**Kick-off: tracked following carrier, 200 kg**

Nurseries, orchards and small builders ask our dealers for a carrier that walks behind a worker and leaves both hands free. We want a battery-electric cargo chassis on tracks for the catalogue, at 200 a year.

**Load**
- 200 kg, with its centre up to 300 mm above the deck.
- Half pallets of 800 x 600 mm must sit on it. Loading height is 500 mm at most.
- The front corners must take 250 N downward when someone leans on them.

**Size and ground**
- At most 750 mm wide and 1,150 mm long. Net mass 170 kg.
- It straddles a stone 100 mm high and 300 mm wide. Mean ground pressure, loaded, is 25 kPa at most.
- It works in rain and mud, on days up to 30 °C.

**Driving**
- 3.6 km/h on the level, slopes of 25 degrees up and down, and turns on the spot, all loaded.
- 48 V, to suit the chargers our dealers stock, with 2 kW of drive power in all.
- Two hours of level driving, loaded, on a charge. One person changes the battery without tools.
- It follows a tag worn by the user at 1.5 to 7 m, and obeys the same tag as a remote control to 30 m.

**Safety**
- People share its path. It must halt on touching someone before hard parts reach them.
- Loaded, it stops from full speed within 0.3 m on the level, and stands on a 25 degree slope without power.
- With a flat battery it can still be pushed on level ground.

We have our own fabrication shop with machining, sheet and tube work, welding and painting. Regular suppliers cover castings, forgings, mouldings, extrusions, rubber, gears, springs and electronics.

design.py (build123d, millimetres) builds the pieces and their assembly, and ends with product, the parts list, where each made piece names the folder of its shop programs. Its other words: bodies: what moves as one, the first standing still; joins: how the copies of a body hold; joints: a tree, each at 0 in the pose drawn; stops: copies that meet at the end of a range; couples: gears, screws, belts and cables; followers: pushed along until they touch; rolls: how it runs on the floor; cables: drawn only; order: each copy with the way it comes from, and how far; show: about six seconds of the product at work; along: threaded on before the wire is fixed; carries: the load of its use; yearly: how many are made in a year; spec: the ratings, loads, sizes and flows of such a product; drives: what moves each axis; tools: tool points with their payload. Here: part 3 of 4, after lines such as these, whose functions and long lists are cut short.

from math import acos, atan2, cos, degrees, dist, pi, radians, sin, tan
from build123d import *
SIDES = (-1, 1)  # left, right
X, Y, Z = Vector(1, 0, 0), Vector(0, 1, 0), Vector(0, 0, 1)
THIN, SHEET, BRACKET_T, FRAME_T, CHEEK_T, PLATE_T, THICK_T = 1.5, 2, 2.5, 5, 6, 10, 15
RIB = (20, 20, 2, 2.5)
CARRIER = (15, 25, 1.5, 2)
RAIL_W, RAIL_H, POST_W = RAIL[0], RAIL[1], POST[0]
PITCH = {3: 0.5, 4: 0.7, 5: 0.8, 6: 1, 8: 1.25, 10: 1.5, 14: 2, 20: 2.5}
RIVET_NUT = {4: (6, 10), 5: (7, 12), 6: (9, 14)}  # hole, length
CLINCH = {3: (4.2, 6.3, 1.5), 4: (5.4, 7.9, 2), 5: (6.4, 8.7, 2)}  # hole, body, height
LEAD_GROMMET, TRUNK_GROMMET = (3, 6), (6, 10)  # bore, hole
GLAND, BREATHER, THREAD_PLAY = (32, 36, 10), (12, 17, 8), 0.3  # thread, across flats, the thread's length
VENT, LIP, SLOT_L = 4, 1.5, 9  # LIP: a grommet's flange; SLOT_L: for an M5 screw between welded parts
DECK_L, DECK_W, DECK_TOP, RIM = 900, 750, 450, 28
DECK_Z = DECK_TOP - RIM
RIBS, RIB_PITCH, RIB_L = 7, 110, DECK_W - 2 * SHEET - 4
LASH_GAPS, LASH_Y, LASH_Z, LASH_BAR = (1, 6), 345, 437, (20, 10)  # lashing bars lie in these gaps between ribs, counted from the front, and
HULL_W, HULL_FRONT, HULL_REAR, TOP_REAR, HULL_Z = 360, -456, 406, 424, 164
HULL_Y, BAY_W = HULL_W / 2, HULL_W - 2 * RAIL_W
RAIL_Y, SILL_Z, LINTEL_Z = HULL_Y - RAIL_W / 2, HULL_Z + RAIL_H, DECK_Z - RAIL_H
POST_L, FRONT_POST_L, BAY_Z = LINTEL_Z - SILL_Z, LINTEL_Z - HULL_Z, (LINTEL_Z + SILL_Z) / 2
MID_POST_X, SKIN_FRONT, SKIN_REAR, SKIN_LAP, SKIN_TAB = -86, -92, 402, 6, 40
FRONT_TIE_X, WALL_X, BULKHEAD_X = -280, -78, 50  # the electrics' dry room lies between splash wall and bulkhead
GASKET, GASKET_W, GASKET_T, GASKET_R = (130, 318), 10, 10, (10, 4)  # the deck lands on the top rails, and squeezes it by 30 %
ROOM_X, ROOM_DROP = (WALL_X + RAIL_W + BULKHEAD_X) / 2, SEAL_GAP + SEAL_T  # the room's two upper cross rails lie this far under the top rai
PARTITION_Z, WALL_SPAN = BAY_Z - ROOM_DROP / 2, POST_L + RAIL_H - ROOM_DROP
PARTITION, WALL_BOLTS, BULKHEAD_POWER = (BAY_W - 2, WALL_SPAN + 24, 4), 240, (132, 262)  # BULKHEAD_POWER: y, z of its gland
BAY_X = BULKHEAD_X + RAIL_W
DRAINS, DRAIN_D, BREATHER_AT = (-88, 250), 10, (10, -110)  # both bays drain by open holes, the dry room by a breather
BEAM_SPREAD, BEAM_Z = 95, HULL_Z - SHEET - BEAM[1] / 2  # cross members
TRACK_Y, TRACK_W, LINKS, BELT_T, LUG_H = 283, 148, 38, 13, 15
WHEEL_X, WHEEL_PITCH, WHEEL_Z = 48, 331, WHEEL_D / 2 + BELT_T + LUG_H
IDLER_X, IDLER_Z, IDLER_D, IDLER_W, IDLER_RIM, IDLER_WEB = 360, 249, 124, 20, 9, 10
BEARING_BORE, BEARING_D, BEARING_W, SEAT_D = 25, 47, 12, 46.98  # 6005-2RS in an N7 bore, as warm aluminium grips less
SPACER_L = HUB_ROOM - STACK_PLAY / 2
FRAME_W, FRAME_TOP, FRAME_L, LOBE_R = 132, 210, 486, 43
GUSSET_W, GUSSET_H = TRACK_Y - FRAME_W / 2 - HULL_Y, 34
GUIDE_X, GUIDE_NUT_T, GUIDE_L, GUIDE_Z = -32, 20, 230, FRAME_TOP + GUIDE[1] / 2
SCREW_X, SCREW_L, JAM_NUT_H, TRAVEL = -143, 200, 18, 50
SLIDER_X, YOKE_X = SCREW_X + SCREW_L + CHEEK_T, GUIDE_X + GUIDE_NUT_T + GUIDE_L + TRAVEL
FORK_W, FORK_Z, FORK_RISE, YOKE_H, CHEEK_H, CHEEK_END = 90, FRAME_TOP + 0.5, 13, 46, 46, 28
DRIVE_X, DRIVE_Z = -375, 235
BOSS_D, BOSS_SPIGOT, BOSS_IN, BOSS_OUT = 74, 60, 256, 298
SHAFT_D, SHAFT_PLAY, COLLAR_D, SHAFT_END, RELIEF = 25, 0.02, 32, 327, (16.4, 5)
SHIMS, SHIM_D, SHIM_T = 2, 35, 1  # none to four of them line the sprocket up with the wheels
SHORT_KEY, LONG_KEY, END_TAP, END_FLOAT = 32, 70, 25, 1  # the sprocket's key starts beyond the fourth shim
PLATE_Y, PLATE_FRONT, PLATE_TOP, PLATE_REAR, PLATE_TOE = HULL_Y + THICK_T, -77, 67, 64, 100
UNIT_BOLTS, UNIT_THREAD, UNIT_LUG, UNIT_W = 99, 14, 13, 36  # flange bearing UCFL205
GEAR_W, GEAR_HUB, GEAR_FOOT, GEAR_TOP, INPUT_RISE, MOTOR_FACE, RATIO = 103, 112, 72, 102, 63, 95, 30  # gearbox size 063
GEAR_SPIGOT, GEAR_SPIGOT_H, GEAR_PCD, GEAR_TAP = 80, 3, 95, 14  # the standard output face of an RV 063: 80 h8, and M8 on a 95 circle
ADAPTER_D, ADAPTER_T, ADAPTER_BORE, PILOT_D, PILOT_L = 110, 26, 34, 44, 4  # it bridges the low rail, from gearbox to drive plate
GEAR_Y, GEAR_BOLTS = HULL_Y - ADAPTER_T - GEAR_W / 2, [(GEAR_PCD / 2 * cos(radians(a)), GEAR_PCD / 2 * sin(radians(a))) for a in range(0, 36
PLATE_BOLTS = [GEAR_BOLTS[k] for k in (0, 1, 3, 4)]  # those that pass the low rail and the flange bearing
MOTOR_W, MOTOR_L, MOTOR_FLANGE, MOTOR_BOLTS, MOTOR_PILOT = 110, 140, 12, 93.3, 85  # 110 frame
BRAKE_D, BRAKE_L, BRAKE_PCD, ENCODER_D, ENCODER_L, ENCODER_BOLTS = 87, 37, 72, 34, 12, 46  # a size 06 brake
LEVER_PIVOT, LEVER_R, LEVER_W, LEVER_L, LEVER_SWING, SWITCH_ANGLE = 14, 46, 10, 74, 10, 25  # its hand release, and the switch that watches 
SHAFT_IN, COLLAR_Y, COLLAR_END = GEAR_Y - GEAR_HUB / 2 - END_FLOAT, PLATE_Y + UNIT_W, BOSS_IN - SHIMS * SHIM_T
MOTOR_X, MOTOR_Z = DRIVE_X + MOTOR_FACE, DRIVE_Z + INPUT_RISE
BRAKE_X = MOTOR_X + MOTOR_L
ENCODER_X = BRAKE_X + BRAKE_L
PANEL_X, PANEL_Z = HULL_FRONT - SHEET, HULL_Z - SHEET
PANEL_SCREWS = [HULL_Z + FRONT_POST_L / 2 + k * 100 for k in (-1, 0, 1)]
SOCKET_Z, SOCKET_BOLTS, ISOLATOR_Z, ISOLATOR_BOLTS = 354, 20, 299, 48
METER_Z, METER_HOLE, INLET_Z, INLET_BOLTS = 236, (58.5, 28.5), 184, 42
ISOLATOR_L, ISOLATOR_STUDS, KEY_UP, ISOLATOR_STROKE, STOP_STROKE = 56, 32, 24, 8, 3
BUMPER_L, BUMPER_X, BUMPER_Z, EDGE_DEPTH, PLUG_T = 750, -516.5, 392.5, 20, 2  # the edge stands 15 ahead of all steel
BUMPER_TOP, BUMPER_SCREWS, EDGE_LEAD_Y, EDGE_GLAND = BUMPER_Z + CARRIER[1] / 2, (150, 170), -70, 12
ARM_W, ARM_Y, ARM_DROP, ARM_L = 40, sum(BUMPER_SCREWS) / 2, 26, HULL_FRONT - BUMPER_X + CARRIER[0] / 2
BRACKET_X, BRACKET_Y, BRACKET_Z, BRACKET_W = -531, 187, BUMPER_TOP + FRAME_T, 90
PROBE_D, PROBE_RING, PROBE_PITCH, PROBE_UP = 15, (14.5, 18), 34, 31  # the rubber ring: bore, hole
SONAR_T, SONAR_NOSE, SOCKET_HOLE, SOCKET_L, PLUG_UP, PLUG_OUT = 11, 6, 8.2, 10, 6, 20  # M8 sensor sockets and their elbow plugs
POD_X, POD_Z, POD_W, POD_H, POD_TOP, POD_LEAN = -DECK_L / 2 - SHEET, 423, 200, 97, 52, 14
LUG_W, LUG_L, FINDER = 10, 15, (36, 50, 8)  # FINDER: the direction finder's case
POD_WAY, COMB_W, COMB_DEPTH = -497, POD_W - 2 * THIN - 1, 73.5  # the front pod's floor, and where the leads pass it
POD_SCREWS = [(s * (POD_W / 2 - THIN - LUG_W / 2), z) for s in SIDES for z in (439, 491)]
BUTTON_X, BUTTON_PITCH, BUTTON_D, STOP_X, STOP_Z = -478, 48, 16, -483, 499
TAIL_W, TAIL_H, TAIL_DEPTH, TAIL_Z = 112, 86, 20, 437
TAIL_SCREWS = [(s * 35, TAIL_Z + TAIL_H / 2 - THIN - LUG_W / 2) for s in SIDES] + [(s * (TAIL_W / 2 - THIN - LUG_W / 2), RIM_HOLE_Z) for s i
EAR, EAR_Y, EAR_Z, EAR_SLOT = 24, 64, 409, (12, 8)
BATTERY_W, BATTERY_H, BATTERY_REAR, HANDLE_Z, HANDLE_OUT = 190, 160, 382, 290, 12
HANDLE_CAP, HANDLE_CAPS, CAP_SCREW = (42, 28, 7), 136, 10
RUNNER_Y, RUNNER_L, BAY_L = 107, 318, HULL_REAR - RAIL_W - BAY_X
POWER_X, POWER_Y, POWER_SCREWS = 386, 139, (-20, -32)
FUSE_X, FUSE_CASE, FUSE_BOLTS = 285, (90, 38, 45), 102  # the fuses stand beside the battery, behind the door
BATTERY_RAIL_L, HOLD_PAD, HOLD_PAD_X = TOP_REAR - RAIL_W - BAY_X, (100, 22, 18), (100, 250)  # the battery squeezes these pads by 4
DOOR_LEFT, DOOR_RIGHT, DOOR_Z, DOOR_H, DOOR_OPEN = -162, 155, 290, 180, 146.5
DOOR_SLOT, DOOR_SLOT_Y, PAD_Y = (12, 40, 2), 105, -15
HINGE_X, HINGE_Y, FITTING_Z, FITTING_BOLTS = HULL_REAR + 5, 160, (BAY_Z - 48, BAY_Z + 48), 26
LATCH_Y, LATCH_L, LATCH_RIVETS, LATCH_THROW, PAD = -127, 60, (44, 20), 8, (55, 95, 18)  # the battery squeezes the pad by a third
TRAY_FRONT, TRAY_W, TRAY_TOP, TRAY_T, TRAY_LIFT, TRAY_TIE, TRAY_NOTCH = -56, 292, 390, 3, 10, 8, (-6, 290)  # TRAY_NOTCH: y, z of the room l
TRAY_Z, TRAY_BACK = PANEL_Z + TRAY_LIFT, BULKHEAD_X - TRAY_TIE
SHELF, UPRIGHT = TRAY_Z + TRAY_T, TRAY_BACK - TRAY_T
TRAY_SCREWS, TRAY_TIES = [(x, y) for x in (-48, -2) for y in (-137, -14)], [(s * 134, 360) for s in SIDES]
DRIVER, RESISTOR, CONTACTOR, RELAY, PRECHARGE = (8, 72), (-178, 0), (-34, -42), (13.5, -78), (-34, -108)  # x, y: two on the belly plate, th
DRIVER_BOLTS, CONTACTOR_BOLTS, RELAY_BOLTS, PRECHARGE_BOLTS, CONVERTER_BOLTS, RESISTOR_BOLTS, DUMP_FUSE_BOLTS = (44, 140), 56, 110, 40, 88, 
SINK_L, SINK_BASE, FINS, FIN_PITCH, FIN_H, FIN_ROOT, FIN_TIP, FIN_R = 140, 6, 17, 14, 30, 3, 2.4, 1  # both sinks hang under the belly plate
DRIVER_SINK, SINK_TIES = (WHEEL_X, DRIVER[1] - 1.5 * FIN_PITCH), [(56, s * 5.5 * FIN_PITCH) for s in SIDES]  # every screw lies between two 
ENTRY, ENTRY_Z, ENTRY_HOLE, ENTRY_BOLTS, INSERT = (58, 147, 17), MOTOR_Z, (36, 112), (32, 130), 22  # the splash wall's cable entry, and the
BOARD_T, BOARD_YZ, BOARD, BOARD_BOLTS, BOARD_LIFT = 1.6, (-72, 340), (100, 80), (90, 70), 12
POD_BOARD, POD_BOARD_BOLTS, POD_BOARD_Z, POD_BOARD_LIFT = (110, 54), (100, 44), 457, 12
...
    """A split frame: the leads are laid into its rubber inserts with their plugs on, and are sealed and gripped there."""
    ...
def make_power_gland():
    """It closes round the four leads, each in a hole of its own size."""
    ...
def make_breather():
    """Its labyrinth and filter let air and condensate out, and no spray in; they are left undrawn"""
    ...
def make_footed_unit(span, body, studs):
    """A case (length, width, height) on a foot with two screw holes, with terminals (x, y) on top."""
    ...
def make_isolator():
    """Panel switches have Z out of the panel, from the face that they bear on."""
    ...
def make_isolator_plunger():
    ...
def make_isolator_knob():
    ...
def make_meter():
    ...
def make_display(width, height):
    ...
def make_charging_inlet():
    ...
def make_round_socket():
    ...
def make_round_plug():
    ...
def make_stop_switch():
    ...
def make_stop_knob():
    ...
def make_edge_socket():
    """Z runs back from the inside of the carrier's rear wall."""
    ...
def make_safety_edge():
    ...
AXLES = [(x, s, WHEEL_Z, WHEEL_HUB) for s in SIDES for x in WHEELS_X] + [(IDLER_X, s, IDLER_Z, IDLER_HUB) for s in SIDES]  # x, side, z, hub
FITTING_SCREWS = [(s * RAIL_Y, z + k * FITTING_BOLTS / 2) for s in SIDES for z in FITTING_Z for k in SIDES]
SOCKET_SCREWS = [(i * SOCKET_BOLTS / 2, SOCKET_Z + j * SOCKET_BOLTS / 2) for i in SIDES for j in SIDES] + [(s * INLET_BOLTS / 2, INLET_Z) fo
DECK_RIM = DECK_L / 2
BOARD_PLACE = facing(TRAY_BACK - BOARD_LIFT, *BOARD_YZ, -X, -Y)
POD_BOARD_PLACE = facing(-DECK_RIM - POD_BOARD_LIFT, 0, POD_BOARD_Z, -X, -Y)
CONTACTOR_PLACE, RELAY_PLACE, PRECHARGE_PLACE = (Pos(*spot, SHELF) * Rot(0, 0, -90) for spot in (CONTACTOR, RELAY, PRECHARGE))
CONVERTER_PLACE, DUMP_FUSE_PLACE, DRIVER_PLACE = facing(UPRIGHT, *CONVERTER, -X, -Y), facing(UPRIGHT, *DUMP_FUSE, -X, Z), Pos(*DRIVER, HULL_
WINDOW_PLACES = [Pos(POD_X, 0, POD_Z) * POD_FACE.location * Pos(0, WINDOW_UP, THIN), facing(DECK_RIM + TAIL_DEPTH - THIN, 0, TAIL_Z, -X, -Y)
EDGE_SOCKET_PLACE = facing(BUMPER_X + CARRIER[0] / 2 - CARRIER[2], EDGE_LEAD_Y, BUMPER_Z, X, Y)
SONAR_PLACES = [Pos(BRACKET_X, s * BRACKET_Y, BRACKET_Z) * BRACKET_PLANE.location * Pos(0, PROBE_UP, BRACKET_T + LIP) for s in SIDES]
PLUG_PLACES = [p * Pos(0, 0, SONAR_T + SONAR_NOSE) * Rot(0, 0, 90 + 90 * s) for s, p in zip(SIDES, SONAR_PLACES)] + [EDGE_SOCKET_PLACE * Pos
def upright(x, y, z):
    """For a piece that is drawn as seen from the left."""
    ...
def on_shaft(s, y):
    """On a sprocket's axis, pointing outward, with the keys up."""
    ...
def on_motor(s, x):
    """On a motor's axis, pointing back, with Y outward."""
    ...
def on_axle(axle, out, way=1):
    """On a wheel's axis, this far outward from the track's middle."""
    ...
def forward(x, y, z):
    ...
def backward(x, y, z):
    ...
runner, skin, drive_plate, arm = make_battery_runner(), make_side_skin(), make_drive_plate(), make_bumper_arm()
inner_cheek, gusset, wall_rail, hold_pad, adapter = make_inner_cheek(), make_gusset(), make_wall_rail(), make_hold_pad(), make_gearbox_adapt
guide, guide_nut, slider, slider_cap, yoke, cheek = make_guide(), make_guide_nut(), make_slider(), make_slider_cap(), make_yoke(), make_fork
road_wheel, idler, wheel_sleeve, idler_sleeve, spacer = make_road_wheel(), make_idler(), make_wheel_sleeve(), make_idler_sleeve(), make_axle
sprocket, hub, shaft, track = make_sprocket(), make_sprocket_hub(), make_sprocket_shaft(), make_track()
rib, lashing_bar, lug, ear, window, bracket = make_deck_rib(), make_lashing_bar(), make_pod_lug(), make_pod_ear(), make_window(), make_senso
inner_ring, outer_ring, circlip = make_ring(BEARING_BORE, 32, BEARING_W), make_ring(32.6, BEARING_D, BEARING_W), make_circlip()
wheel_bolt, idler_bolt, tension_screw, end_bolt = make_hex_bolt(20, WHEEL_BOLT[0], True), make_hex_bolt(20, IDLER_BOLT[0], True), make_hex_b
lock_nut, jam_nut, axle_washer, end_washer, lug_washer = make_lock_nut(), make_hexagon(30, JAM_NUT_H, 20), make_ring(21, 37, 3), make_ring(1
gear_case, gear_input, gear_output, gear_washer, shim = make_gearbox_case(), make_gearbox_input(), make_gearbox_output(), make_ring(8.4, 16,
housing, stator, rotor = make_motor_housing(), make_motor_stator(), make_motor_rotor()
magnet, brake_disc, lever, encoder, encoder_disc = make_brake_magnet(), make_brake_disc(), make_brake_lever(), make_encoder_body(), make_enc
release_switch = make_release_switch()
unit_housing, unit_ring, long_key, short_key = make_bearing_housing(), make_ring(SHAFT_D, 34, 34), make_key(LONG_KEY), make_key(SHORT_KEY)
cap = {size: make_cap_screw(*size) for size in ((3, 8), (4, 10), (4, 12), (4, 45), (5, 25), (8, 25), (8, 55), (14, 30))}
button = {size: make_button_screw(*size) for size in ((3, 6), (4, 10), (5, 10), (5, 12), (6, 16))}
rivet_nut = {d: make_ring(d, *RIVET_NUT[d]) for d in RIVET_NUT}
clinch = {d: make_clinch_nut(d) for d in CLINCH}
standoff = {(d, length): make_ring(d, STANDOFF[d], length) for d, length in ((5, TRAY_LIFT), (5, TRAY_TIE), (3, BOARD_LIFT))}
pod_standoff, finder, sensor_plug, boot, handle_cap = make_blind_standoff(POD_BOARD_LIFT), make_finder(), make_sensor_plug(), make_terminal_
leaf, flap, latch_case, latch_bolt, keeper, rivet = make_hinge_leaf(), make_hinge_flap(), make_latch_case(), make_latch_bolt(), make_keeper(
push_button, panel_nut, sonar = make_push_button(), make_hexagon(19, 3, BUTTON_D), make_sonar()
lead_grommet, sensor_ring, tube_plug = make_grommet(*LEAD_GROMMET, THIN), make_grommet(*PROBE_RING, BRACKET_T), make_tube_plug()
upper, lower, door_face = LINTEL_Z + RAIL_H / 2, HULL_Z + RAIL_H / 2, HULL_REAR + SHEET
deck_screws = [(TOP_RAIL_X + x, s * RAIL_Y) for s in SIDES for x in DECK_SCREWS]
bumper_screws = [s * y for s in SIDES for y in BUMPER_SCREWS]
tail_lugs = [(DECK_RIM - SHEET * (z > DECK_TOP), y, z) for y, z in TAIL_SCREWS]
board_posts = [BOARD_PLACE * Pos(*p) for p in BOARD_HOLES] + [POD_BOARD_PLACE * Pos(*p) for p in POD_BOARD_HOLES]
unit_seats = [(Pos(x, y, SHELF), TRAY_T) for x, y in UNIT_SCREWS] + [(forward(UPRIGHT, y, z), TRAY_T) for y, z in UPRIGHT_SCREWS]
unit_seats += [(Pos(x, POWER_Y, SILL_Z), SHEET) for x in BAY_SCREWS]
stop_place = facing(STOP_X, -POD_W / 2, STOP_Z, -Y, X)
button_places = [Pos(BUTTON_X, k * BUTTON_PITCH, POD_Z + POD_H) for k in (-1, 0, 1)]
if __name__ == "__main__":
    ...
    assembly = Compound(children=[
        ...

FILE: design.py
        Pos(BAY_X, 0, SILL_Z - SHEET) * make_battery_tray(),  # Battery tray-1
        *[Pos(BAY_X + RUNNER_L / 2, s * RUNNER_Y, SILL_Z + POST_W / 2) * runner for s in SIDES],  # Battery runner
        backward(BULKHEAD_X - SHEET, 0, PARTITION_Z) * make_bulkhead(),  # Bulkhead-1
        *[upright((SKIN_FRONT + SKIN_REAR) / 2, s * (HULL_Y + SHEET / 2), BAY_Z) * skin for s in SIDES],  # Side skin
        *[upright(DRIVE_X, s * (HULL_Y + THICK_T / 2) + THICK_T / 2, DRIVE_Z) * drive_plate for s in SIDES],  # Drive plate
        *[Pos(HULL_FRONT, s * ARM_Y, BUMPER_TOP) * arm for s in SIDES],  # Bumper arm
        Pos(WHEEL_X, -TRACK_Y, WHEEL_Z) * make_left_track_frame(),  # Left track frame-1
        Pos(WHEEL_X, TRACK_Y, WHEEL_Z) * make_right_track_frame(),  # Right track frame-1
        *[upright(WHEEL_X, s * (TRACK_Y - (FRAME_W - FRAME_T) / 2), WHEEL_Z) * inner_cheek for s in SIDES],  # Inner cheek
        *[backward(WHEEL_X + k * BEAM_SPREAD - FRAME_T / 2, s * (HULL_Y + GUSSET_W / 2), PANEL_Z) * gusset for s in SIDES for k in SIDES],  # Gusset
        *[Pos(GUIDE_X + GUIDE_NUT_T + GUIDE_L / 2, s * TRACK_Y, GUIDE_Z) * guide for s in SIDES],  # Guide
        *[backward(GUIDE_X, s * TRACK_Y, GUIDE_Z) * guide_nut for s in SIDES],  # Guide nut
        *[Pos((SLIDER_X + YOKE_X) / 2, s * TRACK_Y, GUIDE_Z) * slider for s in SIDES],  # Slider
        *[forward(SLIDER_X, s * TRACK_Y, GUIDE_Z) * slider_cap for s in SIDES],  # Slider cap
        *[backward(YOKE_X, s * TRACK_Y, FORK_Z + YOKE_H / 2) * yoke for s in SIDES],  # Yoke
        *[upright(IDLER_X, s * TRACK_Y + k * (FORK_W - CHEEK_T) / 2, IDLER_Z) * cheek for s in SIDES for k in SIDES],  # Fork cheek
        *[forward(SCREW_X, s * TRACK_Y, GUIDE_Z) * tension_screw for s in SIDES],  # Tension screw
        *[forward(GUIDE_X, s * TRACK_Y, GUIDE_Z) * jam_nut for s in SIDES],  # Jam nut

        *[on_axle(a, 0) * road_wheel for a in AXLES[:6]],  # Road wheel
        *[on_axle(a, 0) * idler for a in AXLES[6:]],  # Idler
        *[on_axle(a, 0) * wheel_sleeve for a in AXLES[:6]],  # Wheel sleeve
        *[on_axle(a, 0) * idler_sleeve for a in AXLES[6:]],  # Idler sleeve
        *[on_axle(a, k * (a[3] / 2 - BEARING_W), -k) * circlip for a in AXLES for k in SIDES],  # Circlip
        *[on_axle(a, k * a[3] / 2, -k) * outer_ring for a in AXLES for k in SIDES],  # Bearing outer ring
        *[on_axle(a, k * a[3] / 2, -k) * inner_ring for a in AXLES for k in SIDES],  # Bearing inner ring
        *[on_axle(a, k * (a[3] + SPACER_L) / 2) * spacer for a in AXLES for k in SIDES],  # Axle spacer
        *[on_axle(a, FRAME_W / 2) * wheel_bolt for a in AXLES[:6]],  # Wheel bolt
        *[on_axle(a, FORK_W / 2) * Rot(0, 0, FORK_RISE) * idler_bolt for a in AXLES[6:]],  # Idler bolt
        *[on_axle(a, -(FRAME_W if a in AXLES[:6] else FORK_W) / 2, -1) * axle_washer for a in AXLES],  # Washer
        *[on_shaft(s, BOSS_OUT) * axle_washer for s in SIDES],  # Washer
        *[on_axle(a, -(FRAME_W if a in AXLES[:6] else FORK_W) / 2 - 3, -1) * lock_nut for a in AXLES],  # Lock nut
        *[on_shaft(s, BOSS_OUT + 3) * lock_nut for s in SIDES],  # Lock nut
        *[upright(0, s * TRACK_Y, 0) * track for s in SIDES],  # Track

        *[upright(DRIVE_X, s * TRACK_Y, DRIVE_Z) * sprocket for s in SIDES],  # Sprocket
        *[on_shaft(s, BOSS_IN) * hub for s in SIDES],  # Sprocket hub
        *[on_shaft(s, 0) * shaft for s in SIDES],  # Sprocket shaft
        *[on_shaft(s, COLLAR_END + k * SHIM_T) * shim for s in SIDES for k in range(SHIMS)],  # Shim
        *[on_shaft(s, SHAFT_KEYS[0][0]) * long_key for s in SIDES],  # Gearbox key
        *[on_shaft(s, SHAFT_KEYS[1][0]) * short_key for s in SIDES],  # Sprocket key
        *[on_shaft(s, SHAFT_IN - 2.5) * end_washer for s in SIDES],  # End washer
        *[on_shaft(s, SHAFT_IN - 2.5) * Rot(180, 0, 0) * end_bolt for s in SIDES],  # End bolt
        *[on_shaft(s, PLATE_Y) * Rot(0, 0, 90) * unit_housing for s in SIDES],  # Flange bearing housing
        *[on_shaft(s, COLLAR_Y - 34) * unit_ring for s in SIDES],  # Flange bearing ring
        *[on_shaft(s, PLATE_Y + UNIT_LUG) * Pos(k * UNIT_BOLTS / 2, 0) * lug_washer for s in SIDES for k in SIDES],  # Bearing washer
        *[on_shaft(s, PLATE_Y + UNIT_LUG + 3) * Pos(k * UNIT_BOLTS / 2, 0) * cap[14, 30] for s in SIDES for k in SIDES],  # Bearing screw
        *[on_shaft(s, HULL_Y - ADAPTER_T) * adapter for s in SIDES],  # Gearbox adapter
        *[Pos(DRIVE_X, s * GEAR_Y, DRIVE_Z) * gear_case for s in SIDES],  # Gearbox case
        *[on_shaft(s, GEAR_Y) * gear_output for s in SIDES],  # Gearbox output
        *[on_motor(s, DRIVE_X) * gear_input for s in SIDES],  # Gearbox input
        *[on_shaft(s, PLATE_Y) * Pos(z, x) * gear_washer for s in SIDES for x, z in PLATE_BOLTS],  # Gearbox washer
        *[on_shaft(s, PLATE_Y + 1.6) * Pos(z, x) * cap[8, 55] for s in SIDES for x, z in PLATE_BOLTS],  # Gearbox screw
        *[on_motor(s, MOTOR_X) * housing for s in SIDES],  # Motor housing
        *[on_motor(s, MOTOR_X) * stator for s in SIDES],  # Motor stator
        *[on_motor(s, MOTOR_X) * rotor for s in SIDES],  # Motor rotor
        *[on_motor(s, MOTOR_X + MOTOR_FLANGE) * p * cap[8, 25] for s in SIDES for p in GridLocations(MOTOR_BOLTS, MOTOR_BOLTS, 2, 2)],  # Motor screw
        *[on_motor(s, BRAKE_X) * magnet for s in SIDES],  # Brake magnet
        *[on_motor(s, BRAKE_X) * brake_disc for s in SIDES],  # Brake disc
        *[on_motor(s, BRAKE_X + LEVER_PIVOT) * lever for s in SIDES],  # Brake lever
        *[on_motor(s, BRAKE_X) * Rot(0, 0, s * SWITCH_ANGLE) * release_switch for s in SIDES],  # Release switch

        *[on_motor(s, ENCODER_X) * p * cap[4, 45] for s in SIDES for p in PolarLocations(BRAKE_PCD / 2, 3, start_angle=60)],  # Brake screw
        *[on_motor(s, ENCODER_X) * encoder for s in SIDES],  # Encoder body
        *[on_motor(s, ENCODER_X) * encoder_disc for s in SIDES],  # Encoder disc
        *[on_motor(s, ENCODER_X + 2) * Pos(k * ENCODER_BOLTS / 2, 0) * cap[3, 8] for s in SIDES for k in SIDES],  # Encoder screw

        *[Pos(x, y, PANEL_Z) * standoff[5, TRAY_LIFT] for x, y in TRAY_SCREWS],  # Tray standoff
        *[forward(BULKHEAD_X, y, z) * standoff[5, TRAY_TIE] for y, z in TRAY_TIES],  # Tie standoff
        Pos(TRAY_BACK, 0, TRAY_Z) * make_electronics_tray(),  # Electronics tray-1
        *[Pos(x, y, SHELF) * button[5, 10] for x, y in TRAY_SCREWS],  # Tray screw
        *[forward(UPRIGHT, y, z) * button[5, 10] for y, z in TRAY_TIES],  # Tray screw
        *[p * Pos(0, 0, -wall) * Rot(180, 0, 0) * clinch[4] for p, wall in unit_seats],  # Clinch nut M4
        *[Pos(x, y, HULL_Z) * clinch[4] for x, y in TIE_SCREWS],  # Clinch nut M4
        *[p * Pos(0, 0, 3) * cap[4, 10] for p, _ in unit_seats],  # Unit screw
        Pos(*DRIVER_SINK, PANEL_Z) * make_driver_sink(),  # Driver sink-1
        Pos(*RESISTOR, PANEL_Z) * make_resistor_sink(),  # Resistor sink-1
        Pos(*RESISTOR, HULL_Z) * make_resistor_shield(),  # Resistor shield-1
        *[facing(x, y, PANEL_Z - SINK_BASE, -Z) * cap[4, 12] for x, y in TIE_SCREWS],  # Sink screw
        *[Pos(x, y, HULL_Z + 3) * cap[4, 12] for x, y in DRIVER_SCREWS + RESISTOR_SCREWS],  # Sink screw
        *[Pos(x, y, HULL_Z + SHEET) * cap[4, 12] for x, y in SHIELD_SCREWS],  # Sink screw
        DRIVER_PLACE * make_driver(),  # Motor driver-1
        CONTACTOR_PLACE * make_footed_unit(CONTACTOR_BOLTS, CONTACTOR_CASE, CONTACTOR_STUDS),  # Contactor-1
        RELAY_PLACE * make_footed_unit(RELAY_BOLTS, RELAY_CASE, RELAY_STUDS),  # Safety relay-1
        PRECHARGE_PLACE * make_footed_unit(PRECHARGE_BOLTS, PRECHARGE_CASE, PRECHARGE_STUDS),  # Precharge resistor-1
        CONVERTER_PLACE * make_footed_unit(CONVERTER_BOLTS, CONVERTER_CASE, CONVERTER_STUDS),  # Converter-1
        Pos(*RESISTOR, HULL_Z) * Rot(0, 0, 90) * make_footed_unit(RESISTOR_BOLTS, RESISTOR_CASE, []),  # Brake resistor-1
        DUMP_FUSE_PLACE * make_footed_unit(DUMP_FUSE_BOLTS, DUMP_FUSE_CASE, DUMP_FUSE_STUDS),  # Resistor fuse-1
        Pos(FUSE_X, POWER_Y, SILL_Z) * make_footed_unit(FUSE_BOLTS, FUSE_CASE, []),  # Fuse box-1
        *[p * Pos(0, 0, -BOARD_LIFT) * standoff[3, BOARD_LIFT] for p in board_posts[:4]],  # Board standoff
        *[p * Pos(0, 0, -POD_BOARD_LIFT) * pod_standoff for p in board_posts[4:]],  # Pod standoff
        BOARD_PLACE * make_control_board(),  # Control board-1
        POD_BOARD_PLACE * make_pod_board(),  # Pod board-1
        *[p * Pos(0, 0, BOARD_T) * button[3, 6] for p in board_posts],  # Board screw
        backward(BULKHEAD_X, *BULKHEAD_POWER) * make_power_gland(),  # Power gland-1
        forward(BULKHEAD_X - SHEET, *BULKHEAD_POWER) * make_hexagon(GLAND[1], 5, GLAND[0]),  # Gland nut-1
        facing(*BREATHER_AT, PANEL_Z, -Z) * make_breather(),  # Breather-1
        Pos(*BREATHER_AT, HULL_Z) * make_hexagon(BREATHER[1], 4, BREATHER[0]),  # Breather nut-1
        forward(WALL_X, 0, PARTITION_Z) * make_splash_wall(),  # Splash wall-1
        forward(WALL_X - SHEET, 0, ENTRY_Z) * make_cable_entry(),  # Cable entry-1
        *[forward(WALL_X - SHEET - ENTRY[2], y, z) * cap[5, 25] for y, z in ENTRY_SCREWS],  # Entry screw

        forward(HULL_FRONT, 0, ISOLATOR_Z) * make_front_panel(),  # Front panel-1
        *[backward(HULL_FRONT, s * RAIL_Y, z) * rivet_nut[5] for s in SIDES for z in PANEL_SCREWS],  # Rivet nut M5
        *[backward(WALL_X, s * WALL_BOLTS / 2, z) * rivet_nut[5] for z in (lower, upper - ROOM_DROP) for s in SIDES],  # Rivet nut M5
        *[forward(PANEL_X, s * RAIL_Y, z) * button[5, 10] for s in SIDES for z in PANEL_SCREWS],  # Panel screw
        *[forward(PANEL_X, 0, ISOLATOR_Z + k * ISOLATOR_BOLTS / 2) * button[5, 12] for k in SIDES],  # Isolator screw
        *[forward(WALL_X - SHEET, s * WALL_BOLTS / 2, z) * button[5, 10] for z in (lower, upper - ROOM_DROP) for s in SIDES],  # Panel screw
        forward(HULL_FRONT, 0, ISOLATOR_Z) * make_isolator(),  # Isolator-1
        forward(HULL_FRONT, 0, ISOLATOR_Z) * make_isolator_plunger(),  # Isolator plunger-1
        forward(HULL_FRONT, 0, ISOLATOR_Z) * make_isolator_knob(),  # Isolator knob-1
        *[backward(HULL_FRONT + ISOLATOR_L, s * ISOLATOR_STUDS / 2, ISOLATOR_Z) * boot for s in SIDES],  # Terminal boot
        forward(PANEL_X, 0, METER_Z) * make_meter(),  # Meter-1
        forward(PANEL_X - 1, 0, METER_Z + 1) * make_display(38, 14),  # Meter display-1
        forward(PANEL_X, 0, INLET_Z) * make_charging_inlet(),  # Charging inlet-1
        forward(PANEL_X, 0, SOCKET_Z) * make_round_socket(),  # Pod socket-1
        forward(PANEL_X, 0, SOCKET_Z) * make_round_plug(),  # Pod plug-1
        *[backward(HULL_FRONT, y, z) * clinch[3] for y, z in SOCKET_SCREWS],  # Clinch nut M3
        *[forward(PANEL_X - 2, y, z) * button[3, 6] for y, z in SOCKET_SCREWS],  # Socket screw

        Pos(0, 0, DECK_Z) * make_deck(),  # Deck-1
        Pos(ROOM_X, 0, DECK_Z - GASKET_T) * make_room_gasket(),  # Room gasket-1
        *[Pos((k - (RIBS - 1) / 2) * RIB_PITCH, 0, DECK_Z + SHEET + RIB[1] / 2) * Rot(0, 0, 90) * rib for k in range(RIBS)],  # Deck rib
        *[Pos((gap - RIBS / 2) * RIB_PITCH, s * LASH_Y, LASH_Z) * lashing_bar for s in SIDES for gap in LASH_GAPS],  # Lashing bar
        *[facing(x, y, DECK_Z, -Z) * rivet_nut[6] for x, y in deck_screws],  # Rivet nut M6
        *[Pos(x, y, DECK_Z + SHEET) * button[6, 16] for x, y in deck_screws],  # Deck screw
        forward(-DECK_RIM, 0, POD_Z) * make_pod_plate(),  # Pod plate-1
        Pos(POD_X, 0, POD_Z) * make_lead_comb(),  # Lead comb-1
        Pos(POD_WAY, 0, POD_Z + THIN / 2) * make_grommet(*TRUNK_GROMMET, THIN),  # Trunk grommet-1
        *[Pos(POD_WAY, y, POD_Z + THIN / 2) * lead_grommet for y in COMB_LEADS],  # Lead grommet
        Pos(POD_X, 0, POD_Z) * make_front_pod(),  # Front pod-1
        forward(DECK_RIM + TAIL_DEPTH, 0, TAIL_Z) * make_rear_pod(),  # Rear pod-1
        backward(DECK_RIM - 2 * SHEET, 0, TAIL_Z) * make_rear_pod_back(),  # Rear pod back-1
        *[backward(DECK_RIM - SHEET, s * EAR_Y, EAR_Z) * ear for s in SIDES],  # Pod ear
        *[forward(POD_X, y, z) * lug for y, z in POD_SCREWS],  # Pod lug
        *[backward(*p) * lug for p in tail_lugs],  # Pod lug
        *[backward(-DECK_RIM + SHEET * (z < DECK_TOP), y, z) * button[4, 10] for y, z in POD_SCREWS],  # Pod screw
        *[forward(DECK_RIM - 2 * SHEET, y, z) * button[4, 10] for y, z in TAIL_SCREWS],  # Pod screw
        *[p * window for p in WINDOW_PLACES],  # Window
        *[p * Pos(0, 0, SHEET) * finder for p in WINDOW_PLACES],  # Direction finder
        *[p * push_button for p in button_places],  # Push button
        stop_place * make_stop_switch(),  # Stop switch-1
        stop_place * make_stop_knob(),  # Stop knob-1
        *[p * Pos(0, 0, -THIN - 3) * panel_nut for p in (*button_places, stop_place)],  # Panel nut

        Pos(BUMPER_X, 0, BUMPER_Z) * Rot(0, 0, 90) * make_bumper_carrier(),  # Bumper carrier-1
        EDGE_SOCKET_PLACE * make_edge_socket(),  # Edge socket-1
        EDGE_SOCKET_PLACE * Pos(0, 0, CARRIER[2]) * make_hexagon(11, 2, 8),  # Socket nut-1
        Pos(BUMPER_X - CARRIER[0] / 2, 0, BUMPER_Z) * make_safety_edge(),  # Safety edge-1
        *[facing(BUMPER_X, s * (BUMPER_L / 2 - PLUG_T), BUMPER_Z, Y * s, X) * tube_plug for s in SIDES],  # Tube plug
        *[Pos(BRACKET_X, s * BRACKET_Y, BRACKET_Z) * bracket for s in SIDES],  # Sensor bracket
        *[p * Pos(k * PROBE_PITCH / 2, 0, -LIP - BRACKET_T / 2) * sensor_ring for p in SONAR_PLACES for k in SIDES],  # Sensor ring
        *[p * sonar for p in SONAR_PLACES],  # Ultrasonic sensor
        *[p * sensor_plug for p in PLUG_PLACES],  # Sensor plug
        *[Pos(BUMPER_X, y, BRACKET_Z + BRACKET_T) * clinch[5] for y in bumper_screws],  # Clinch nut M5
        *[backward(WALL_X, y, z) * clinch[5] for y, z in ENTRY_SCREWS],  # Clinch nut M5
        *[facing(BUMPER_X, y, BUMPER_TOP - CARRIER[2], -Z) * button[5, 12] for y in bumper_screws],  # Bumper screw

        Pos(BATTERY_REAR, 0, SILL_Z) * make_battery(),  # Battery-1
        backward(BATTERY_REAR, 5, SILL_Z + 22) * make_display(44, 14),  # Battery display-1
        *[backward(BATTERY_REAR + 6, s * HANDLE_CAPS / 2, HANDLE_Z) * handle_cap for s in SIDES],  # Handle cap
        *[upright(x, HOLD_PAD[2] / 2, LINTEL_Z) * hold_pad for x in HOLD_PAD_X],  # Hold pad
        Pos(POWER_X, POWER_Y, SILL_Z) * make_power_socket(),  # Power socket-1
        Pos(POWER_X, POWER_Y, SILL_Z + 20) * make_power_plug(),  # Power plug-1
        backward(HULL_REAR, 0, DOOR_Z) * make_door(),  # Door-1
        forward(HULL_REAR, PAD_Y, HANDLE_Z) * make_door_pad(),  # Door pad-1
        *[backward(HULL_REAR, HINGE_Y, z) * leaf for z in FITTING_Z],  # Hinge leaf
        *[backward(HULL_REAR, HINGE_Y, z) * flap for z in FITTING_Z],  # Hinge flap
        *[backward(door_face, LATCH_Y, z) * latch_case for z in FITTING_Z],  # Latch case
        *[backward(door_face, LATCH_Y, z) * latch_bolt for z in FITTING_Z],  # Latch bolt
        *[backward(door_face + 2, LATCH_Y, z) * p * rivet for z in FITTING_Z for p in GridLocations(*LATCH_RIVETS, 2, 2)],  # Rivet
        *[backward(HULL_REAR, -RAIL_Y, z) * keeper for z in FITTING_Z],  # Keeper
        *[forward(HULL_REAR, y, z) * rivet_nut[4] for y, z in FITTING_SCREWS],  # Rivet nut M4
        *[backward(door_face, y, z) * button[4, 10] for y, z in FITTING_SCREWS],  # Door screw
    ])


# ---------------------------------------------------------------- product

ORANGE, WHITE, BLACK, GREY = "#f4692c paint", "#e4e6e3 paint", "#242426 paint", "#77797b paint"
DARK, RED, STEEL = "#26272a plastic", "#cf2030 plastic", "mild steel S235"
NAMES = ("left", "right")
MOTOR = "brushless motor 48 V 1000 W 3000 rpm 3.2 N m, 110 frame, IP65, with Hall sensors, thermistor and an elbow gland"
GEARBOX = "helical-hypoid gearbox 30:1, 180 N m, size 063, 25 mm hollow shaft, with bearings and lip seals"
BRAKE, ENCODER = "spring-applied brake 24 V 20 W 3.5 N m, size 06, sealed, with latching hand release and its IP67 microswitch", "incremental encoder 5 V, 1000 lines, 8 mm bore, IP65"
WHEEL_BEARING, FLANGE_BEARING = "sealed ball bearing 6005-2RS, 25 x 47 x 12", "flange bearing UCFL205"
HINGE, LATCH = "butt hinge 40 mm, one leaf to weld", f"slam latch with a bevelled spring bolt, {LATCH_L} mm"
BATTERY = "lithium battery 48 V 30 Ah 80 A, with protection board and thermistor"
ISOLATOR = "battery isolator switch 48 V 125 A, push to break, pull to make, with a 5 A auxiliary contact"
METER, STOP = "battery meter 48 V, 61 x 33, potted", "emergency stop 16 mm, 2 NC contacts, 24 V 3 A, IP67, with a sealed plug"


def made(finish, material, *names):
    return {name: {"folder": name.lower().replace(" ", "_"), "material": material, "finish": finish} for name in names}


def unit(name, finish, material, grams, *threads):
    return {"bought": name, "finish": finish, "material": material, "grams": grams, **({"threads": list(threads)} if threads else {})}


def thread(d, start, end, male=False, pitch=None, at=(0, 0)):
    return {"male": male, "d": d, "pitch": pitch or PITCH[d], "from": [*at, start], "to": [*at, end]}


def axle_bolt(length, threaded, grams):
    return unit(f"hexagon bolt ISO 4014 M20 x {length}, 8.8", "blackened steel", "bolt steel 23MnB4", grams, thread(20, threaded - length, -length, True))


def gearbox_case():
    sides = [{**thread(8, 0, 0), "from": [x, s * GEAR_W / 2, z], "to": [x, s * (GEAR_W / 2 - GEAR_TAP), z]} for s in SIDES for x, z in GEAR_BOLTS]
    spots = [(i * MOTOR_BOLTS / 2, INPUT_RISE + j * MOTOR_BOLTS / 2) for i in SIDES for j in SIDES]
    return unit(GEARBOX, GREY, "aluminium A380", 3300, *sides, *[{**thread(8, 0, 0), "from": [MOTOR_FACE, *p], "to": [MOTOR_FACE - GEAR_TAP, *p]} for p in spots])


def n(name, *numbers):
    """Copies by their numbers."""
    return [f"{name}-{k}" for k in numbers]


def upto(name, last, first=1):
    return n(name, *range(first, last + 1))


def of_side(k, *names):
    return [f"{name}-{k}" for name in names]


def joined(how, one, others):
    return [[one, other, how] for other in others]


def put(copies, way=None, travel=60):
    copies = [copies] if isinstance(copies, str) else copies
    return {"put": copies, "from": list(way), "travel": travel} if way else {"put": copies}


def led(copy, *moves):
    return {"put": [copy], "path": [list(move) for move in moves]}


def group(name, *steps):
    return {"group": name, "steps": list(steps)}


pieces = {
    **made(ORANGE, STEEL, "Belly plate", "Low rail", "Top rail", "End rail", "Tie rail", "Wall rail", "Battery rail", "Bulkhead", "Front post", "Middle post", "Rear post", "Cross member", "Battery tray",
           "Battery runner", "Side skin", "Drive plate", "Bumper arm", "Left track frame", "Right track frame", "Inner cheek", "Gusset", "Guide", "Guide nut", "Slider", "Slider cap", "Yoke",
           "Fork cheek", "Front panel", "Door", "Seal frame"),
    **made(WHITE, "aluminium 5083-H111", "Deck", "Pod plate", "Rear pod back", "Lead comb"),
    **made(WHITE, "aluminium 6061-T6", "Deck rib", "Lashing bar"),
    **made(WHITE, STEEL, "Front pod", "Rear pod", "Pod ear", "Pod lug", "Sensor bracket"),
    **made(BLACK, STEEL, "Bumper carrier"),
    **made(BLACK, "aluminium 5052-H32", "Splash wall"),
    **made(BLACK, "structural steel S355", "Sprocket hub"),
    **made(BLACK, "wear steel 450 HB", "Sprocket"),
    **made("#31302e paint", "aluminium A356-T6", "Road wheel", "Idler"),
    **made("zinc steel", STEEL, "Wheel sleeve", "Idler sleeve", "Axle spacer"),
    **made("zinc steel", "alloy steel 42CrMo4", "Sprocket shaft"),
    **made("aluminium", "aluminium 5052-H32", "Electronics tray", "Resistor shield"),
    **made("black anodised aluminium", "aluminium 6063-T6", "Driver sink", "Resistor sink"),
    **made("aluminium", "aluminium 6061-T6", "Gearbox adapter"),
    **made("#37383b plastic", "acrylic", "Window"),
    **made("black foam", "foam", "Door pad", "Hold pad", "Room gasket"),
    **made("green", "FR4", "Control board", "Pod board"),
    "Track": unit("rubber track belt 148 x 60 x 38, with steel cords and core bars", "#434342 rubber", "rubber NR", 12000),
    "Tension screw": {"bought": f"ISO4017 M20x{SCREW_L}", "finish": "blackened steel"},
    "Jam nut": {"bought": "ISO4032 M20", "finish": ORANGE, "material": "bolt steel 23MnB4", "grams": 64},
    "Circlip": {**unit("circlip DIN 472 47 x 1.75", "blackened steel", "spring steel", 6), "flexible": True},
    "Bearing outer ring": unit(WHEEL_BEARING, "steel", "bearing steel 100Cr6", 52),  # with its balls and both seals
    "Bearing inner ring": unit(WHEEL_BEARING, "steel", "bearing steel 100Cr6", 28),
    "Wheel bolt": axle_bolt(*WHEEL_BOLT, 510),
    "Idler bolt": axle_bolt(*IDLER_BOLT, 360),
    "Washer": {"bought": "ISO7089 M20"},
    "Lock nut": {"bought": "ISO7040 M20"},
    "Gearbox key": unit(f"parallel key DIN 6885 A 8 x 7 x {LONG_KEY}", "steel", "steel C45", 30),
    "Sprocket key": unit(f"parallel key DIN 6885 A 8 x 7 x {SHORT_KEY}", "steel", "steel C45", 13),
    "Shim": unit(f"shim ring DIN 988 {SHAFT_D} x {SHIM_D} x {SHIM_T}", "steel", "steel DC01", 3.7),
    "End washer": unit("washer ISO 7093 M10", "zinc steel", STEEL, 12),
    "End bolt": {"bought": "ISO4017 M10x20"},
    "Flange bearing housing": unit(FLANGE_BEARING, BLACK, "cast iron", 480),
    "Flange bearing ring": unit(FLANGE_BEARING, "steel", "bearing steel 100Cr6", 120),  # its two set screws locate the shaft, and are left undrawn
    "Bearing washer": unit("lock washer DIN 127 B 14", "blackened steel", "spring steel", 6),  # drawn pressed flat, without its split
    "Bearing screw": {"bought": "ISO4762 M14x30", "finish": "blackened steel"},
    "Gearbox case": gearbox_case(),
    "Gearbox output": unit(GEARBOX, "steel", "case-hardening steel 16MnCr5", 2100),
    "Gearbox input": unit(GEARBOX, "steel", "case-hardening steel 16MnCr5", 800),
    "Gearbox washer": {"bought": "ISO7089 M8"},
    "Gearbox screw": {"bought": "ISO4762 M8x55", "finish": "blackened steel"},
    "Motor housing": unit(MOTOR, BLACK, "aluminium 6063-T6", 1300, *[thread(4, MOTOR_L, MOTOR_L - 10, at=(p.position.X, p.position.Y)) for p in PolarLocations(BRAKE_PCD / 2, 3, start_angle=60)]),
    "Motor stator": unit(MOTOR, "copper", "electrical steel M400-50A", 2300),
    "Motor rotor": unit(MOTOR, "steel", "steel C45", 1400),
    "Motor screw": {"bought": "ISO4762 M8x25"},
    "Brake magnet": unit(BRAKE, BLACK, STEEL, 850, *[thread(3, BRAKE_L, BRAKE_L - 8, at=(s * ENCODER_BOLTS / 2, 0)) for s in SIDES]),
    "Brake disc": unit(BRAKE, "steel", STEEL, 70),
    "Brake lever": unit(BRAKE, BLACK, STEEL, 45),
    "Release switch": unit(BRAKE, DARK, "PBT-GF30", 3),
    "Brake screw": {"bought": "ISO4762 M4x45"},
    "Encoder body": unit(ENCODER, DARK, "PBT-GF30", 20),
    "Encoder disc": unit(ENCODER, "aluminium", "aluminium 6061-T6", 4),
    "Encoder screw": {"bought": "ISO4762 M3x8"},
    "Tray standoff": {"bought": f"STANDOFF M5x{TRAY_LIFT}"},
    "Tie standoff": {"bought": f"STANDOFF M5x{TRAY_TIE}"},
    "Board standoff": {"bought": f"STANDOFF M3x{BOARD_LIFT}"},
    "Pod standoff": unit(f"blind self-clinching standoff M3 x {POD_BOARD_LIFT}", WHITE, "free-cutting steel 11SMnPb30", 1, thread(3, POD_BOARD_LIFT, POD_BOARD_LIFT - BLIND_TAP)),
    **{f"Clinch nut M{d}": {"bought": f"CLINCH M{d}"} for d in CLINCH},
    **{f"Rivet nut M{d}": unit(f"flush rivet nut M{d}", "zinc steel", "cold-heading steel C10C", grams, thread(d, 0, RIVET_NUT[d][1])) for d, grams in ((4, 1.1), (5, 1.7), (6, 3.6))},
    "Tray screw": {"bought": "ISO7380 M5x10"},
    "Unit screw": {"bought": "ISO4762 M4x10"},
    "Sink screw": {"bought": "ISO4762 M4x12", "finish": "zinc steel"},
    "Entry screw": {"bought": "ISO4762 M5x25"},
    "Board screw": {"bought": "ISO7380 M3x6"},
    "Panel screw": {"bought": "ISO7380 M5x10", "finish": "blackened steel"},
    "Socket screw": {"bought": "ISO7380 M3x6", "finish": "blackened steel"},
    "Deck screw": {"bought": "ISO7380 M6x16"},
    "Pod screw": {"bought": "ISO7380 M4x10", "finish": "blackened steel"},
    "Isolator screw": {"bought": "ISO7380 M5x12", "finish": "blackened steel"},
    "Bumper screw": {"bought": "ISO7380 M5x12", "finish": "blackened steel"},
    "Door screw": {"bought": "ISO7380 M4x10"},
    "Rivet": {"bought": "RIVET 3x4"},
    "Motor driver": unit("dual brushless motor driver 48 V 2 x 30 A, 60 A peak, 24 V logic, base-cooled, with CAN, run and forward-enable inputs and brake chopper", "black anodised aluminium", "aluminium 6063-T6", 900),
    "Contactor": unit("DC contactor 48 V 100 A, coil 24 V 0.2 A, with mirror contact", DARK, "PBT-GF30 V0", 300),
    "Safety relay": unit("configurable safety relay 24 V, 45 mm, 16 inputs with cross-fault check, five safe outputs 2 A, two signal contacts", "#e0b81c plastic", "PA6 V0", 250),
    "Precharge resistor": unit("wirewound resistor 220 Ohm 25 W, in its aluminium case", "aluminium", "aluminium 6063-T6", 16),
    "Brake resistor": unit("brake resistor 3 Ohm 200 W, IP65, in its aluminium case, with a thermal switch that opens at 130 C", "aluminium", "aluminium 6063-T6", 500),
    "Resistor fuse": unit("covered fuse holder 58 V with a 10 A fuse and a through terminal", DARK, "PBT-GF30 V0", 25),
    "Converter": unit("DC converter 48 V to 24 V 5 A, proof against short circuits", "aluminium", "aluminium A380", 250),
    "Fuse box": unit("covered fuse box 58 V with an 80 A, a 10 A and a 5 A fuse, and a minus bar", DARK, "PBT-GF30 V0", 220),
    "Cable entry": unit("split cable entry frame 147 x 58, IP65, with gasket and ten rubber inserts for cables to 16 mm", DARK, "PA6 V0", 90),
    "Terminal boot": unit("terminal boot for a 7 mm lead", "#b01c24 rubber", "rubber EPDM", 4),
    "Direction finder": unit("ultra-wideband direction finder 5 V 0.15 A, two antennas, potted, with a serial lead", DARK, "ABS", 22),
    "Power gland": unit("split cable gland M32, IP66, with a four-hole insert", DARK, "PA6 V0", 30, thread(GLAND[0], 0, -GLAND[2], True, 1.5)),
    "Gland nut": unit("lock nut M32 x 1.5", "nickel", "brass C360", 12, thread(GLAND[0], 0, 5, False, 1.5)),
    "Breather": unit("breather drain M12, IP66, with its sealing ring", DARK, "PA6", 3, thread(BREATHER[0], 0, -BREATHER[2], True, 1.5)),
    "Breather nut": unit("lock nut M12 x 1.5", DARK, "PA6", 1, thread(BREATHER[0], 0, 4, False, 1.5)),
    "Lead grommet": unit("slit grommet 3 x 6 x 1.5", "black rubber", "rubber EPDM", 0.2),
    "Trunk grommet": unit("slit grommet 6 x 10 x 1.5", "black rubber", "rubber EPDM", 0.4),
    "Sensor ring": unit("grommet 14.5 x 18 x 2.5", "black rubber", "rubber EPDM", 0.8),
    "Isolator": unit(ISOLATOR, DARK, "PBT-GF30 V0", 350, *[thread(5, 0, -12, at=(0, s * ISOLATOR_BOLTS / 2)) for s in SIDES]),
    "Isolator plunger": unit(ISOLATOR, DARK, "PBT-GF30 V0", 20, thread(8, 14, 30, True)),
    "Isolator knob": unit("mushroom knob 56 mm, M8", RED, "PA6", 50, thread(8, 14, 31)),
    "Meter": unit(METER, DARK, "ABS", 20),
    "Meter display": unit(METER, "#86a67c plastic", "glass", 1),
    "Charging inlet": unit("sealed charging socket 58 V 10 A, with cap", DARK, "PA6", 20),
    "Pod socket": unit("sealed round flange socket 16 mm, 14 poles, 3 A", "nickel", "zinc", 18, thread(16, 4, 12, True, 1)),
    "Pod plug": unit("sealed round cable plug 16 mm, 14 poles, 3 A", "nickel", "zinc", 24, thread(16, 4, 12, False, 1)),
    "Push button": unit("flush push button 16 mm, 24 V 2 A, IP67, with a potted lead", "stainless steel", "stainless steel 304", 14, thread(16, -1, -14, True, 1)),
    "Stop switch": unit(STOP, "aluminium", "aluminium 6061-T6", 18, thread(16, -1, -14, True, 1)),
    "Stop knob": unit(STOP, "#a8182a plastic", "PA6", 8),
    "Panel nut": unit("panel nut M16 x 1", "nickel", "brass C360", 3, thread(16, 0, 3, False, 1)),
    "Safety edge": unit(f"rubber safety edge sensor 26 x {EDGE_DEPTH} x {BUMPER_L}, four wires, self-adhesive", "#343538 rubber", "rubber EPDM", 270),
    "Edge socket": unit("panel socket M8, 4 poles, IP67", "nickel", "brass C360", 4, thread(8, 0, SOCKET_L, True, 1)),
    "Socket nut": unit("panel nut M8 x 1", "nickel", "brass C360", 1, thread(8, 0, 2, False, 1)),
    "Sensor plug": unit("elbow plug M8, 4 poles, IP67", DARK, "TPU", 5, thread(8, -5, 0, False, 1)),
    "Tube plug": unit("ribbed tube plug 25 x 15", DARK, "LDPE", 3),
    "Ultrasonic sensor": unit("ultrasonic sensor 5 V, two potted transducers, 4.5 m, M8 socket", DARK, "ABS", 30, thread(8, SONAR_T, SONAR_T + SONAR_NOSE, True, 1)),
    "Battery": unit(BATTERY, "#333337 plastic", "ABS V0", 13000,
                    *[{**thread(5, 0, 0), "from": [6, s * HANDLE_CAPS / 2, HANDLE_Z - SILL_Z], "to": [4 - CAP_SCREW, s * HANDLE_CAPS / 2, HANDLE_Z - SILL_Z]} for s in SIDES]),
    "Battery display": unit(BATTERY, "#8d9678 plastic", "glass", 1),
    "Handle cap": unit(BATTERY, "chrome", "steel DC01", 15, thread(5, 0, -CAP_SCREW, True)),
    "Power socket": unit("battery socket, 2 poles, 120 A, keyed", DARK, "PC V0", 40),
    "Power plug": unit("battery plug, 2 poles, 120 A, keyed", DARK, "PC V0", 35),
    "Hinge leaf": unit(HINGE, ORANGE, STEEL, 20),
    "Hinge flap": unit(HINGE, ORANGE, STEEL, 12),
    "Latch case": unit(LATCH, "zinc steel", "steel DC01", 36),
    "Latch bolt": unit(LATCH, "zinc steel", STEEL, 25),
    "Keeper": unit("ramped keeper for a 10 x 6 spring bolt", "zinc steel", "steel DC01", 10),
}
pieces["Guide nut"]["threads"] = [thread(20, 0, GUIDE_NUT_T)]
pieces["Drive plate"]["threads"] = [thread(UNIT_THREAD, 0, THICK_T, at=(0, s * UNIT_BOLTS / 2)) for s in SIDES]
pieces["Pod lug"]["threads"] = [thread(4, 0, LUG_L)]
pieces["Sprocket shaft"]["threads"] = [thread(20, shaft_corners()[-3][1], SHAFT_END, True), thread(10, SHAFT_IN, SHAFT_IN + END_TAP)]

WHEEL_NAMES = [f"{side} {place} wheel" for side in NAMES for place in ("front", "middle", "rear")] + [f"{side} idler" for side in NAMES]
WHEEL_COPIES = upto("Road wheel", 6) + upto("Idler", 2)

SLEEVES, BOLTS = upto("Wheel sleeve", 6) + upto("Idler sleeve", 2), upto("Wheel bolt", 6) + upto("Idler bolt", 2)
FRAMES = ("Left track frame-1", "Right track frame-1")


def pair(name, k):
    """The two copies that belong to axle or side k."""
    return n(name, 2 * k - 1, 2 * k)


bodies, joints, couples, stops, joins = {"frame": ["Belly plate-1"]}, [], [], [], []
for k, (s, side) in enumerate(zip(SIDES, NAMES), 1):
    bodies[f"{side} sprocket"] = of_side(k, "Sprocket", "Sprocket hub", "Sprocket shaft", "Gearbox key", "Sprocket key", "End washer", "End bolt", "Flange bearing ring", "Gearbox output") + pair("Shim", k) + of_side(8 + k, "Washer", "Lock nut")
    bodies[f"{side} rotor"] = of_side(k, "Motor rotor", "Gearbox input", "Brake disc", "Encoder disc")
    bodies[f"{side} fork"] = of_side(k, "Slider", "Slider cap", "Yoke", "Idler sleeve", "Idler bolt") + pair("Fork cheek", k) + pair("Bearing inner ring", 6 + k) + pair("Axle spacer", 6 + k) + of_side(6 + k, "Washer", "Lock nut")
    bodies[f"{side} tension screw"], bodies[f"{side} jam nut"] = [f"Tension screw-{k}"], [f"Jam nut-{k}"]
    bodies[f"{side} brake release"] = [f"Brake lever-{k}"]
    joints += [
        {"name": f"{side} track", "type": "hinge", "on": "frame", "moves": f"{side} sprocket", "at": [DRIVE_X, s * TRACK_Y, DRIVE_Z], "axis": [0, -1, 0]},
        {"name": f"{side} motor", "type": "hinge", "on": "frame", "moves": f"{side} rotor", "at": [MOTOR_X, s * GEAR_Y, MOTOR_Z], "axis": [1, 0, 0]},
        {"name": f"{side} brake release", "type": "hinge", "on": "frame", "moves": f"{side} brake release", "at": [BRAKE_X + LEVER_PIVOT, s * GEAR_Y, MOTOR_Z], "axis": [0, 0, -s],
         "range": [0, LEVER_SWING], "holds_by": of_side(k, "Brake lever", "Brake magnet")},
        {"name": f"{side} tension", "type": "slide", "on": "frame", "moves": f"{side} fork", "at": [YOKE_X, s * TRACK_Y, GUIDE_Z], "axis": [1, 0, 0], "range": [-TRAVEL, 0]},
        {"name": f"{side} tension screw", "type": "screw", "on": "frame", "moves": f"{side} tension screw", "at": [GUIDE_X, s * TRACK_Y, GUIDE_Z], "axis": [1, 0, 0], "pitch": PITCH[20],
         "range": [-360 * TRAVEL / PITCH[20], 0], "after": {f"{side} jam nut": -720}, "holds_by": of_side(k, "Jam nut", "Guide nut")},
        {"name": f"{side} jam nut", "type": "screw", "on": f"{side} tension screw", "moves": f"{side} jam nut", "at": [GUIDE_X, s * TRACK_Y, GUIDE_Z], "axis": [1, 0, 0], "pitch": PITCH[20],
         "range": [-360 * (GUIDE_X - SCREW_X - JAM_NUT_H) / PITCH[20], 0]},
    ]
    couples.append({"follows": f"{side} motor", "drive": f"{side} track", "ratio": RATIO, "between": of_side(k, "Gearbox input", "Gearbox output"), "unit": True})
    # The taut track ends the fork's travel; as a track stretches, screw and slider have 40 more to give
    stops += [{"joint": f"{side} tension", "at": -TRAVEL, "between": of_side(k, "Yoke", "Guide")}, {"joint": f"{side} tension", "at": 0, "between": of_side(k, "Idler", "Track")}]
    stops.append({"joint": f"{side} jam nut", "at": 0, "between": of_side(k, "Jam nut", "Guide nut")})
    stops += [{"joint": f"{side} brake release", "at": end, "between": of_side(k, "Brake lever", "Brake magnet")} for end in (0, LEVER_SWING)]
    joins += joined("weld", f"Low rail-{k}", ["Belly plate-1", "End rail-1", "Battery tray-1", "Wall rail-1", *n("Tie rail", 1, 2), *of_side(k, "Front post", "Middle post", "Rear post", "Side skin", "Drive plate")])
    joins += joined("weld", f"Top rail-{k}", [*n("End rail", 2, 3), "Wall rail-2", "Tie rail-3", *of_side(k, "Front post", "Middle post", "Rear post", "Side skin")])
    joins += joined("weld", f"Side skin-{k}", of_side(k, "Middle post", "Rear post")) + joined("weld", FRAMES[k - 1], [*upto("Cross member", 2), *of_side(k, "Guide", "Guide nut", "Inner cheek")])
    joins += joined("weld", f"Inner cheek-{k}", upto("Cross member", 2) + pair("Gusset", k)) + joined("weld", f"Low rail-{k}", pair("Gusset", k))
    joins += joined("weld", f"Cross member-{k}", n("Gusset", k, k + 2))
    joins += joined("weld", f"Slider-{k}", of_side(k, "Slider cap", "Yoke")) + joined("weld", f"Yoke-{k}", pair("Fork cheek", k))
    joins += [[a, b, "weld"] for a, b in (of_side(k, "Drive plate", "Front post"), of_side(k, "Guide", "Guide nut"), of_side(k, "Sprocket", "Sprocket hub"), (f"Cross member-{k}", "Belly plate-1"),
                                          (f"Bumper arm-{k}", "End rail-2"), (f"Battery runner-{k}", "Battery tray-1"), (f"Hinge flap-{k}", "Door-1"))]
    joins += [[*of_side(k, "Encoder disc", "Motor rotor"), "press"]]  # its hub slides on and is held by its own set screw
    joins += [[*of_side(k, "Direction finder", "Window"), "glue"], [f"Hold pad-{k}", "Battery rail-1", "glue"], [f"Terminal boot-{k}", "Isolator-1", "press"]]
    joins += [[f"Tube plug-{k}", "Bumper carrier-1", "press"]] + joined("press", f"Ultrasonic sensor-{k}", pair("Sensor ring", k))
    # Rivet nuts are drawn as plain sleeves, without the bulge that they are set with
    joins += joined("press", f"Sensor bracket-{k}", pair("Clinch nut M5", k)) + joined("crimp", f"Top rail-{k}", upto("Rivet nut M6", 4 * k, 4 * k - 3))
    joins += joined("crimp", f"Front post-{k}", upto("Rivet nut M5", 3 * k, 3 * k - 2)) + joined("crimp", f"Rear post-{k}", upto("Rivet nut M4", 4 * k, 4 * k - 3))
for k, (name, wheel, (x, s, z, _)) in enumerate(zip(WHEEL_NAMES, WHEEL_COPIES, AXLES), 1):
    side = NAMES[s > 0]
    bodies[name] = [wheel, *pair("Bearing outer ring", k), *pair("Circlip", k)]
    joints.append({"name": name, "type": "hinge", "on": "frame" if k <= 6 else f"{side} fork", "moves": name, "at": [x, s * TRACK_Y, z], "axis": [0, -1, 0]})
    couples.append({"follows": name, "drive": f"{side} track", "between": [wheel, f"Sprocket-{1 + (s > 0)}"], "belt": f"Track-{1 + (s > 0)}"})
    joins += joined("press", wheel, pair("Bearing outer ring", k))
bodies["door"] = ["Door-1", "Door pad-1", *upto("Hinge flap", 2), *upto("Latch case", 2), *upto("Rivet", 8)]
joints.append({"name": "door", "type": "hinge", "on": "frame", "moves": "door", "at": [HINGE_X, HINGE_Y, DOOR_Z], "axis": [0, 0, 1], "range": [0, DOOR_OPEN],
               "after": {"lower bolt": LATCH_THROW, "upper bolt": LATCH_THROW}, "holds_by": ["Latch bolt-1", "Keeper-1"]})
stops += [{"joint": "door", "at": 0, "between": ["Door-1", "Rear post-1"]}, {"joint": "door", "at": DOOR_OPEN, "between": ["Door-1", "Track-2"]}]
for k, name in enumerate(("lower bolt", "upper bolt"), 1):
    bodies[name] = [f"Latch bolt-{k}"]
    joints.append({"name": name, "type": "slide", "on": "door", "moves": name, "at": [HULL_REAR + 7, LATCH_Y, FITTING_Z[k - 1]], "axis": [0, 1, 0], "range": [0, LATCH_THROW], "holds_by": of_side(k, "Latch bolt", "Latch case")})
    stops += [{"joint": name, "at": end, "between": of_side(k, "Latch bolt", "Latch case")} for end in (0, LATCH_THROW)]
for name, moving, case, at, axis, stroke in (("isolator", ["Isolator plunger-1", "Isolator knob-1"], "Isolator-1", [PANEL_X, 0, ISOLATOR_Z], [1, 0, 0], ISOLATOR_STROKE),
                                             ("stop button", ["Stop knob-1"], "Stop switch-1", [STOP_X, -POD_W / 2, STOP_Z], [0, 1, 0], STOP_STROKE)):
    bodies[name] = moving
    joints.append({"name": name, "type": "slide", "on": "frame", "moves": name, "at": at, "axis": axis, "range": [0, stroke], "holds_by": [moving[0], case]})
    stops += [{"joint": name, "at": end, "between": [moving[0], case]} for end in (0, stroke)]

# All welds are MIG, but for the aluminium deck and the pods' thin sheet, which are TIG welded.
joins += joined("crimp", "Wall rail-1", n("Rivet nut M5", 7, 8)) + joined("crimp", "Wall rail-2", n("Rivet nut M5", 9, 10))
joins += joined("weld", "Seal frame-1", [*upto("Top rail", 2), "Wall rail-2", "Tie rail-3"]) + [["Room gasket-1", "Deck-1", "glue"]]
joins += joined("weld", "Bulkhead-1", n("Tie rail", 2, 3)) + joined("weld", "Battery rail-1", ["Tie rail-3", "End rail-3"]) + [["Belly plate-1", "Wall rail-1", "weld"]]
for k, gap in enumerate(LASH_GAPS * len(SIDES), 1):
    joins += joined("weld", f"Lashing bar-{k}", n("Deck rib", gap, gap + 1))
joins += joined("weld", "Deck-1", [*upto("Deck rib", RIBS), "Pod plate-1", "Rear pod back-1"]) + [["Pod plate-1", "Lead comb-1", "weld"], ["Battery tray-1", "Tie rail-2", "weld"], ["Belly plate-1", "Tie rail-1", "weld"], ["Belly plate-1", "Tie rail-2", "weld"]]
joins += joined("weld", "Front pod-1", upto("Pod lug", 4)) + joined("weld", "Rear pod-1", [*upto("Pod lug", 8, 5), *upto("Pod ear", 2)])
# Clinch nuts and standoffs are squeezed in until the sheet flows into their groove
SHELF_NUTS = range(1, len(UNIT_SCREWS) + 1)
UPRIGHT_NUTS, BAY_NUTS, BELLY_NUTS = (range(len(SHELF_NUTS) + first, len(SHELF_NUTS) + last + 1) for first, last in ((1, 4), (5, 8), (9, 10)))
joins += joined("press", "Belly plate-1", upto("Tray standoff", 4) + n("Clinch nut M4", *BELLY_NUTS)) + joined("press", "Electronics tray-1", n("Clinch nut M4", *SHELF_NUTS, *UPRIGHT_NUTS) + upto("Board standoff", 4))
joins += joined("press", "Battery tray-1", n("Clinch nut M4", *BAY_NUTS)) + joined("press", "Front panel-1", upto("Clinch nut M3", 6))
joins += joined("press", "Pod plate-1", upto("Pod standoff", 4)) + joined("press", "Bulkhead-1", upto("Tie standoff", 2)) + joined("press", "Splash wall-1", upto("Clinch nut M5", 8, 5))
joins += [["Window-1", "Front pod-1", "glue"], ["Window-2", "Rear pod-1", "glue"], ["Door pad-1", "Door-1", "glue"], ["Safety edge-1", "Bumper carrier-1", "glue"],
          ["Meter-1", "Front panel-1", "snap"], ["Battery-1", "Battery tray-1", "rests"]]
joins += [["Battery display-1", "Battery-1", "glue"], ["Meter display-1", "Meter-1", "glue"]]  # each display comes built into its unit
joins += [["Power plug-1", "Power socket-1", "press"]]  # its sprung contacts hold it, and a hand pulls it out


def wheel_steps(k):
    """A wheel takes its circlips, its bearings and its hollow axle; the spacers sit in grease on the axle's noses."""
    out, bearings = Y * AXLES[k - 1][1], [of_side(j, "Bearing outer ring", "Bearing inner ring") for j in (2 * k - 1, 2 * k)]
    return group(WHEEL_NAMES[k - 1], put(WHEEL_COPIES[k - 1]), put(f"Circlip-{2 * k - 1}", -out, 30), put(f"Circlip-{2 * k}", out, 30), put(bearings[0], -out, 30), put(SLEEVES[k - 1], out, 120),
                 put(bearings[1], out, 30), put(f"Axle spacer-{2 * k - 1}", -out, 20), put(f"Axle spacer-{2 * k}", out, 20))
